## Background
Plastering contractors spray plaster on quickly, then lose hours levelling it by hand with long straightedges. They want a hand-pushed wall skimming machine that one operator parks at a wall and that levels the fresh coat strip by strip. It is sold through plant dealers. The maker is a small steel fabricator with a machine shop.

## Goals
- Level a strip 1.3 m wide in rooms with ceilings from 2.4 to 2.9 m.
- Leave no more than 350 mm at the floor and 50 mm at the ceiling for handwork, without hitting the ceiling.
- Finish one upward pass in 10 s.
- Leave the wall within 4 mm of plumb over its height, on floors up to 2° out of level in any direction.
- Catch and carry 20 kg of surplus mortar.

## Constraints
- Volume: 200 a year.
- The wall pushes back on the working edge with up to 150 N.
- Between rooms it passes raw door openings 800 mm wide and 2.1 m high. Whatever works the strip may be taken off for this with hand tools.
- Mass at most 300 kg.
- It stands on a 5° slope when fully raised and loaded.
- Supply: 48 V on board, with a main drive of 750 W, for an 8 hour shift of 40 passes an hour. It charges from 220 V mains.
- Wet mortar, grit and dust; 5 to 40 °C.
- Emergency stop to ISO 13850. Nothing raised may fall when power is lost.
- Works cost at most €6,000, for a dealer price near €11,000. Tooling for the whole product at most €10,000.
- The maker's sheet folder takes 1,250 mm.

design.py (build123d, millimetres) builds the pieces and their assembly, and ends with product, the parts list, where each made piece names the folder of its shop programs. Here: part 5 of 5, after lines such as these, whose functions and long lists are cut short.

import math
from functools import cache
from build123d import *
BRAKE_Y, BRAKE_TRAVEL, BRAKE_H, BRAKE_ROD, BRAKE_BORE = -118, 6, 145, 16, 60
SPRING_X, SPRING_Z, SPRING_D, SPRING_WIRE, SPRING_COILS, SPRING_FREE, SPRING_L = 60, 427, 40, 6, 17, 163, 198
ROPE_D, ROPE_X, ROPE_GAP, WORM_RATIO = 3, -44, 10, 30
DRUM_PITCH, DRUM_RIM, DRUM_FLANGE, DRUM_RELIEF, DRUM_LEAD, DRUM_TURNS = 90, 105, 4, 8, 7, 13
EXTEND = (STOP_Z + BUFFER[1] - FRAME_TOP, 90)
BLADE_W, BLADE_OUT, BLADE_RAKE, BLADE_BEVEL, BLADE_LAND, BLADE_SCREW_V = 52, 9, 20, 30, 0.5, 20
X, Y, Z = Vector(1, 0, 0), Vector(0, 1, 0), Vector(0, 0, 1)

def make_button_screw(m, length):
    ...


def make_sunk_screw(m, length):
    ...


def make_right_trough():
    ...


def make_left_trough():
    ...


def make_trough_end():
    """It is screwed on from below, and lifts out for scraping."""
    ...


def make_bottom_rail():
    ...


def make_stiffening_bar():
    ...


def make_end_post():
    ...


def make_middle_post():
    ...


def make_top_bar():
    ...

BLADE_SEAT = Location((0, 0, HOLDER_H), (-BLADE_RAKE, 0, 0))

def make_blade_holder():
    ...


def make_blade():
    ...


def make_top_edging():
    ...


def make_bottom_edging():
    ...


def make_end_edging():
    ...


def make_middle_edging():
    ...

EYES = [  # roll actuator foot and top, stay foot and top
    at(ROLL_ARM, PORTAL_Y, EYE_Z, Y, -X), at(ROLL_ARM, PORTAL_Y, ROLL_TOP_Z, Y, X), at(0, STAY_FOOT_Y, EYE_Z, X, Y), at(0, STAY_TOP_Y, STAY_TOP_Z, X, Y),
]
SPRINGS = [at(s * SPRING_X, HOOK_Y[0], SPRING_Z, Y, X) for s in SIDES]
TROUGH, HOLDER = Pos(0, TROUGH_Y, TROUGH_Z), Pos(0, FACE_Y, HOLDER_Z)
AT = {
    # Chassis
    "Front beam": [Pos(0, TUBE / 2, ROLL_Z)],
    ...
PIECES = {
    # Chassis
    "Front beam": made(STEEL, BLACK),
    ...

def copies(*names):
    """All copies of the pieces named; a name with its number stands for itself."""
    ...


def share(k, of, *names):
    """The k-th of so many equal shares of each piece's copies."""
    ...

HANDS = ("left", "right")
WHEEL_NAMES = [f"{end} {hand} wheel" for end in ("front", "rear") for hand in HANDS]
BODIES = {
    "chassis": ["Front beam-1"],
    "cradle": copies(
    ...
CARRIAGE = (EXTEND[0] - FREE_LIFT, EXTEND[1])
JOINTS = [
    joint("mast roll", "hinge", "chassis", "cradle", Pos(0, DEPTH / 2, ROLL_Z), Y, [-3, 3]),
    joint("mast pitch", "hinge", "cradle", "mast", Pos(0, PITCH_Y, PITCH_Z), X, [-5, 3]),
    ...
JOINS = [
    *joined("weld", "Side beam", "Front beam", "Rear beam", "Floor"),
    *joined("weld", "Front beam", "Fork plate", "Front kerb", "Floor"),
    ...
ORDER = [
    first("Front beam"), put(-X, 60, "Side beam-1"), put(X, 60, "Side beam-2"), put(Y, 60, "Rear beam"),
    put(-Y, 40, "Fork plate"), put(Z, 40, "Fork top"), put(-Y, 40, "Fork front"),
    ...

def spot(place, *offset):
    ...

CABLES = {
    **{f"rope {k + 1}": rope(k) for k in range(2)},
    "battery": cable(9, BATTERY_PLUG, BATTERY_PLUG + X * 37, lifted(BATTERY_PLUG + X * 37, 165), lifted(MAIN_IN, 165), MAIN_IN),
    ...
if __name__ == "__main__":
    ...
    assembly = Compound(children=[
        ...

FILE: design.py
        *[place * make_left_trough() for place in AT["Left trough"]],  # Left trough
        *[place * make_right_trough() for place in AT["Right trough"]],  # Right trough
        *[place * make_button_screw(5, 10) for place in AT["Trough screw"]],  # Trough screw
        *[place * make_trough_end() for place in AT["Trough end"]],  # Trough end
        *[place * make_button_screw(5, 10) for place in AT["Trough end screw"]],  # Trough end screw
        *[place * make_bottom_rail() for place in AT["Bottom rail"]],  # Bottom rail
        *[place * make_stiffening_bar() for place in AT["Stiffening bar"]],  # Stiffening bar
        *[place * make_button_screw(6, 25) for place in AT["Stiffener screw"]],  # Stiffener screw
        *[place * make_end_post() for place in AT["End post"]],  # End post
        *[place * make_middle_post() for place in AT["Middle post"]],  # Middle post
        *[place * make_sunk_screw(6, 45) for place in AT["Arm tip screw"]],  # Arm tip screw
        *[place * make_sunk_screw(6, 25) for place in AT["Post foot screw"]],  # Post foot screw
        *[place * make_top_bar() for place in AT["Top bar"]],  # Top bar
        *[place * make_sunk_screw(6, 30) for place in AT["Post top screw"]],  # Post top screw
        *[place * make_blade_holder() for place in AT["Blade holder"]],  # Blade holder
        *[place * make_button_screw(5, 30) for place in AT["Holder screw"]],  # Holder screw
        *[place * make_blade() for place in AT["Blade"]],  # Blade
        *[place * make_button_screw(5, 12) for place in AT["Blade screw"]],  # Blade screw
        *[place * make_top_edging() for place in AT["Top edging"]],  # Top edging
        *[place * make_bottom_edging() for place in AT["Bottom edging"]],  # Bottom edging
        *[place * make_end_edging() for place in AT["End edging"]],  # End edging
        *[place * make_middle_edging() for place in AT["Middle edging"]],  # Middle edging
    ])

    BLADE_EDGE = (HOLDER * BLADE_SEAT * Pos(0, -BLADE_OUT)).position
    product = {
        "name": "Wall skimming machine",
        "yearly": 200,
        "pieces": {name: piece if "bought" in piece else {"folder": name.lower().replace(" ", "_"), **piece} for name, piece in PIECES.items()},
        "bodies": BODIES,
        "joins": JOINS,
        "joints": JOINTS,
        "stops": [  # both tilts end with their actuators' strokes, and a brake stalls on its tyre
            {"joint": "extend", "at": EXTEND[0], "between": ["Buffer-1", "Stop stud-1"]},
            {"joint": "extend", "at": EXTEND[1], "between": ["Switch flag-1", "Buffer-3"]},
            {"joint": "carriage", "at": CARRIAGE[0], "between": ["Carriage beam-1", "Bumper-1"]},
        ],
        "loops": [
            {"between": ["roll rod", "cradle"], "at": EYES[0].position, "axis": Y},
            {"between": ["pitch rod", "mast"], "at": EYES[3].position, "axis": X},
        ],
        "couples": [
            {"follows": "reducer output", "drive": "carriage", "ratio": 360 / (math.pi * DRUM_PITCH), "cable": True},
            {"follows": "lift rotor", "drive": "reducer output", "ratio": WORM_RATIO, "between": ["Reducer worm-1", "Reducer output-1"], "unit": True},
        ],
        "followers": [{"joint": "extend", "between": ["Lift buffer-1", "Carriage beam-1"], "toward": -1}],
        "drives": [
            # 2.4 N m x 30 x 0.75 x 0.94 on a 45 radius; frame, head, a full trough and 200 N of drag take 960 N, or 46 N m at the reducer
            {"joint": "carriage", "by": ["Motor-1", "Motor shaft-1"], "rated": 1130, "peak": 2030, "speed": 400, "brake": True},
            # 5000 N on a lever of 175 at the least, 2000 N on 180; the peaks are the board's current limits
            {"joint": "mast pitch", "by": ["Pitch actuator-1", "Pitch rod-1"], "rated": 870, "peak": 1020, "speed": 0.45, "brake": True},
            {"joint": "mast roll", "by": ["Roll actuator-1", "Roll rod-1"], "rated": 350, "peak": 385, "speed": 0.5, "brake": True},
            *[{"joint": f"{hand} brake", "by": share(k, 2, "Brake actuator", "Brake rod"), "rated": 750, "peak": 845, "speed": 7, "brake": True}
                  for k, hand in enumerate(HANDS)],
        ],
        "tools": [{"on": "Blade-1", "at": BLADE_EDGE, "payload_kg": 20}],  # the mortar lies in the trough, 120 nearer the mast
        "rolls": {"along": -Y, "wheels": list(zip(WHEEL_NAMES, copies("Tyre")))},
        "bends": [["Bellows-1", "Stay tube-1"]],  # its cuff is fast on the stay and leans with the mast, clear of the winch
        # 2 x 890 N on a lever of 145 and the mast's own weight lean it toward the wall by 440 N m; the wall pushes back by 400 at most
        "springs": [{"copy": copy, "from": ["mast", place.position], "to": ["cradle", spot(place, 0, 0, SPRING_L)]} for copy, place in zip(copies("Preload spring"), SPRINGS)],
        # Rails
        #   48 V 40 A: battery > "battery" > breaker > "main" > contactor > "drive supply" > servo drive; breaker > "fuse feed" > fuse terminals
        #   48 V from the fuse terminals: 10 A "converter", 7.5 A "charge", 1 A "gauge"; mains stays inside the double-insulated charger
        #   24 V 15 A: converter > "24 V" > fuse terminals > 2 A "controller supply", 2 A "drive logic" and 6 A "stop feed"
        #   24 V 5.4 A: safety relay > "board supply" > driver board, and "coil" > contactor, whose mirror contact it watches
        # Stop
        #   the stop button opens both channels of "stop loop": the relay drops the contactor at once and tells the controller by "stop state";
        #   the controller stops the tilts and sets the wheel brakes, as it does on a low battery; 1.5 s later the relay cuts the board as well;
        #   nothing starts again until the stop button is released and then the button of "reset" is pressed
        # Loads
        #   lift motor (20 A, 36 A peak), its brake and encoder: servo drive, by "motor riser", the motor plug and "motor"
        #   braking resistor: servo drive, by "resistor"; the controller commands the drive by "drive bus"
        #   the drive's logic, the motor's brake coil and the inductive switches: the drive's 24 V input, by "drive logic"; the brake falls in with the contactor
        #   roll, pitch and wheel brake actuators (2.4 A at most): a bridge each on the driver board, by the cables of their names; the board by "commands"
        #   tilt sensor: the controller's RS-485, by "sensor riser", the smaller plug and "sensor"; it keeps the mast plumb all through the stroke
        #   switches: junction box > "limits" > the servo drive's own inputs; "top switch" and "ceiling switch" (by the cable chain and "chain lead")
        #   bar lifting, "slack switch" bars lowering, and the wheel brakes release only while "left home" and "right home" see the frame down
        #   screen, buttons and lamps: the controller's port, inputs and outputs, by the cables of their names
        "cables": list(CABLES.values()),
        "order": ORDER,
        "show": [
            {"move": {"carriage": CARRIAGE[0]}, "seconds": 1.5},
            {"move": {"roll": -300}, "seconds": 0.5},
            {"move": {"roll": 0, "mast pitch": -3, "mast roll": 2}, "seconds": 1},
            {"move": {"left brake": BRAKE_TRAVEL, "right brake": BRAKE_TRAVEL}, "seconds": 0.5},
            {"move": {"mast pitch": 0, "mast roll": 0}, "seconds": 1},
            {"move": {"carriage": 0}, "seconds": 2.5, "steady": True},
        ],
        "carries": [{"on": ["Left trough-1", "Right trough-1"], "newtons": 200}],
        "spec": {
            "grams": 266000, "volts": 48, "watts": 750, "run_hours": 8,
            "loads": [{"on": "Blade-1", "newtons": 150, "way": Y, "at": BLADE_EDGE}],
        },
    }
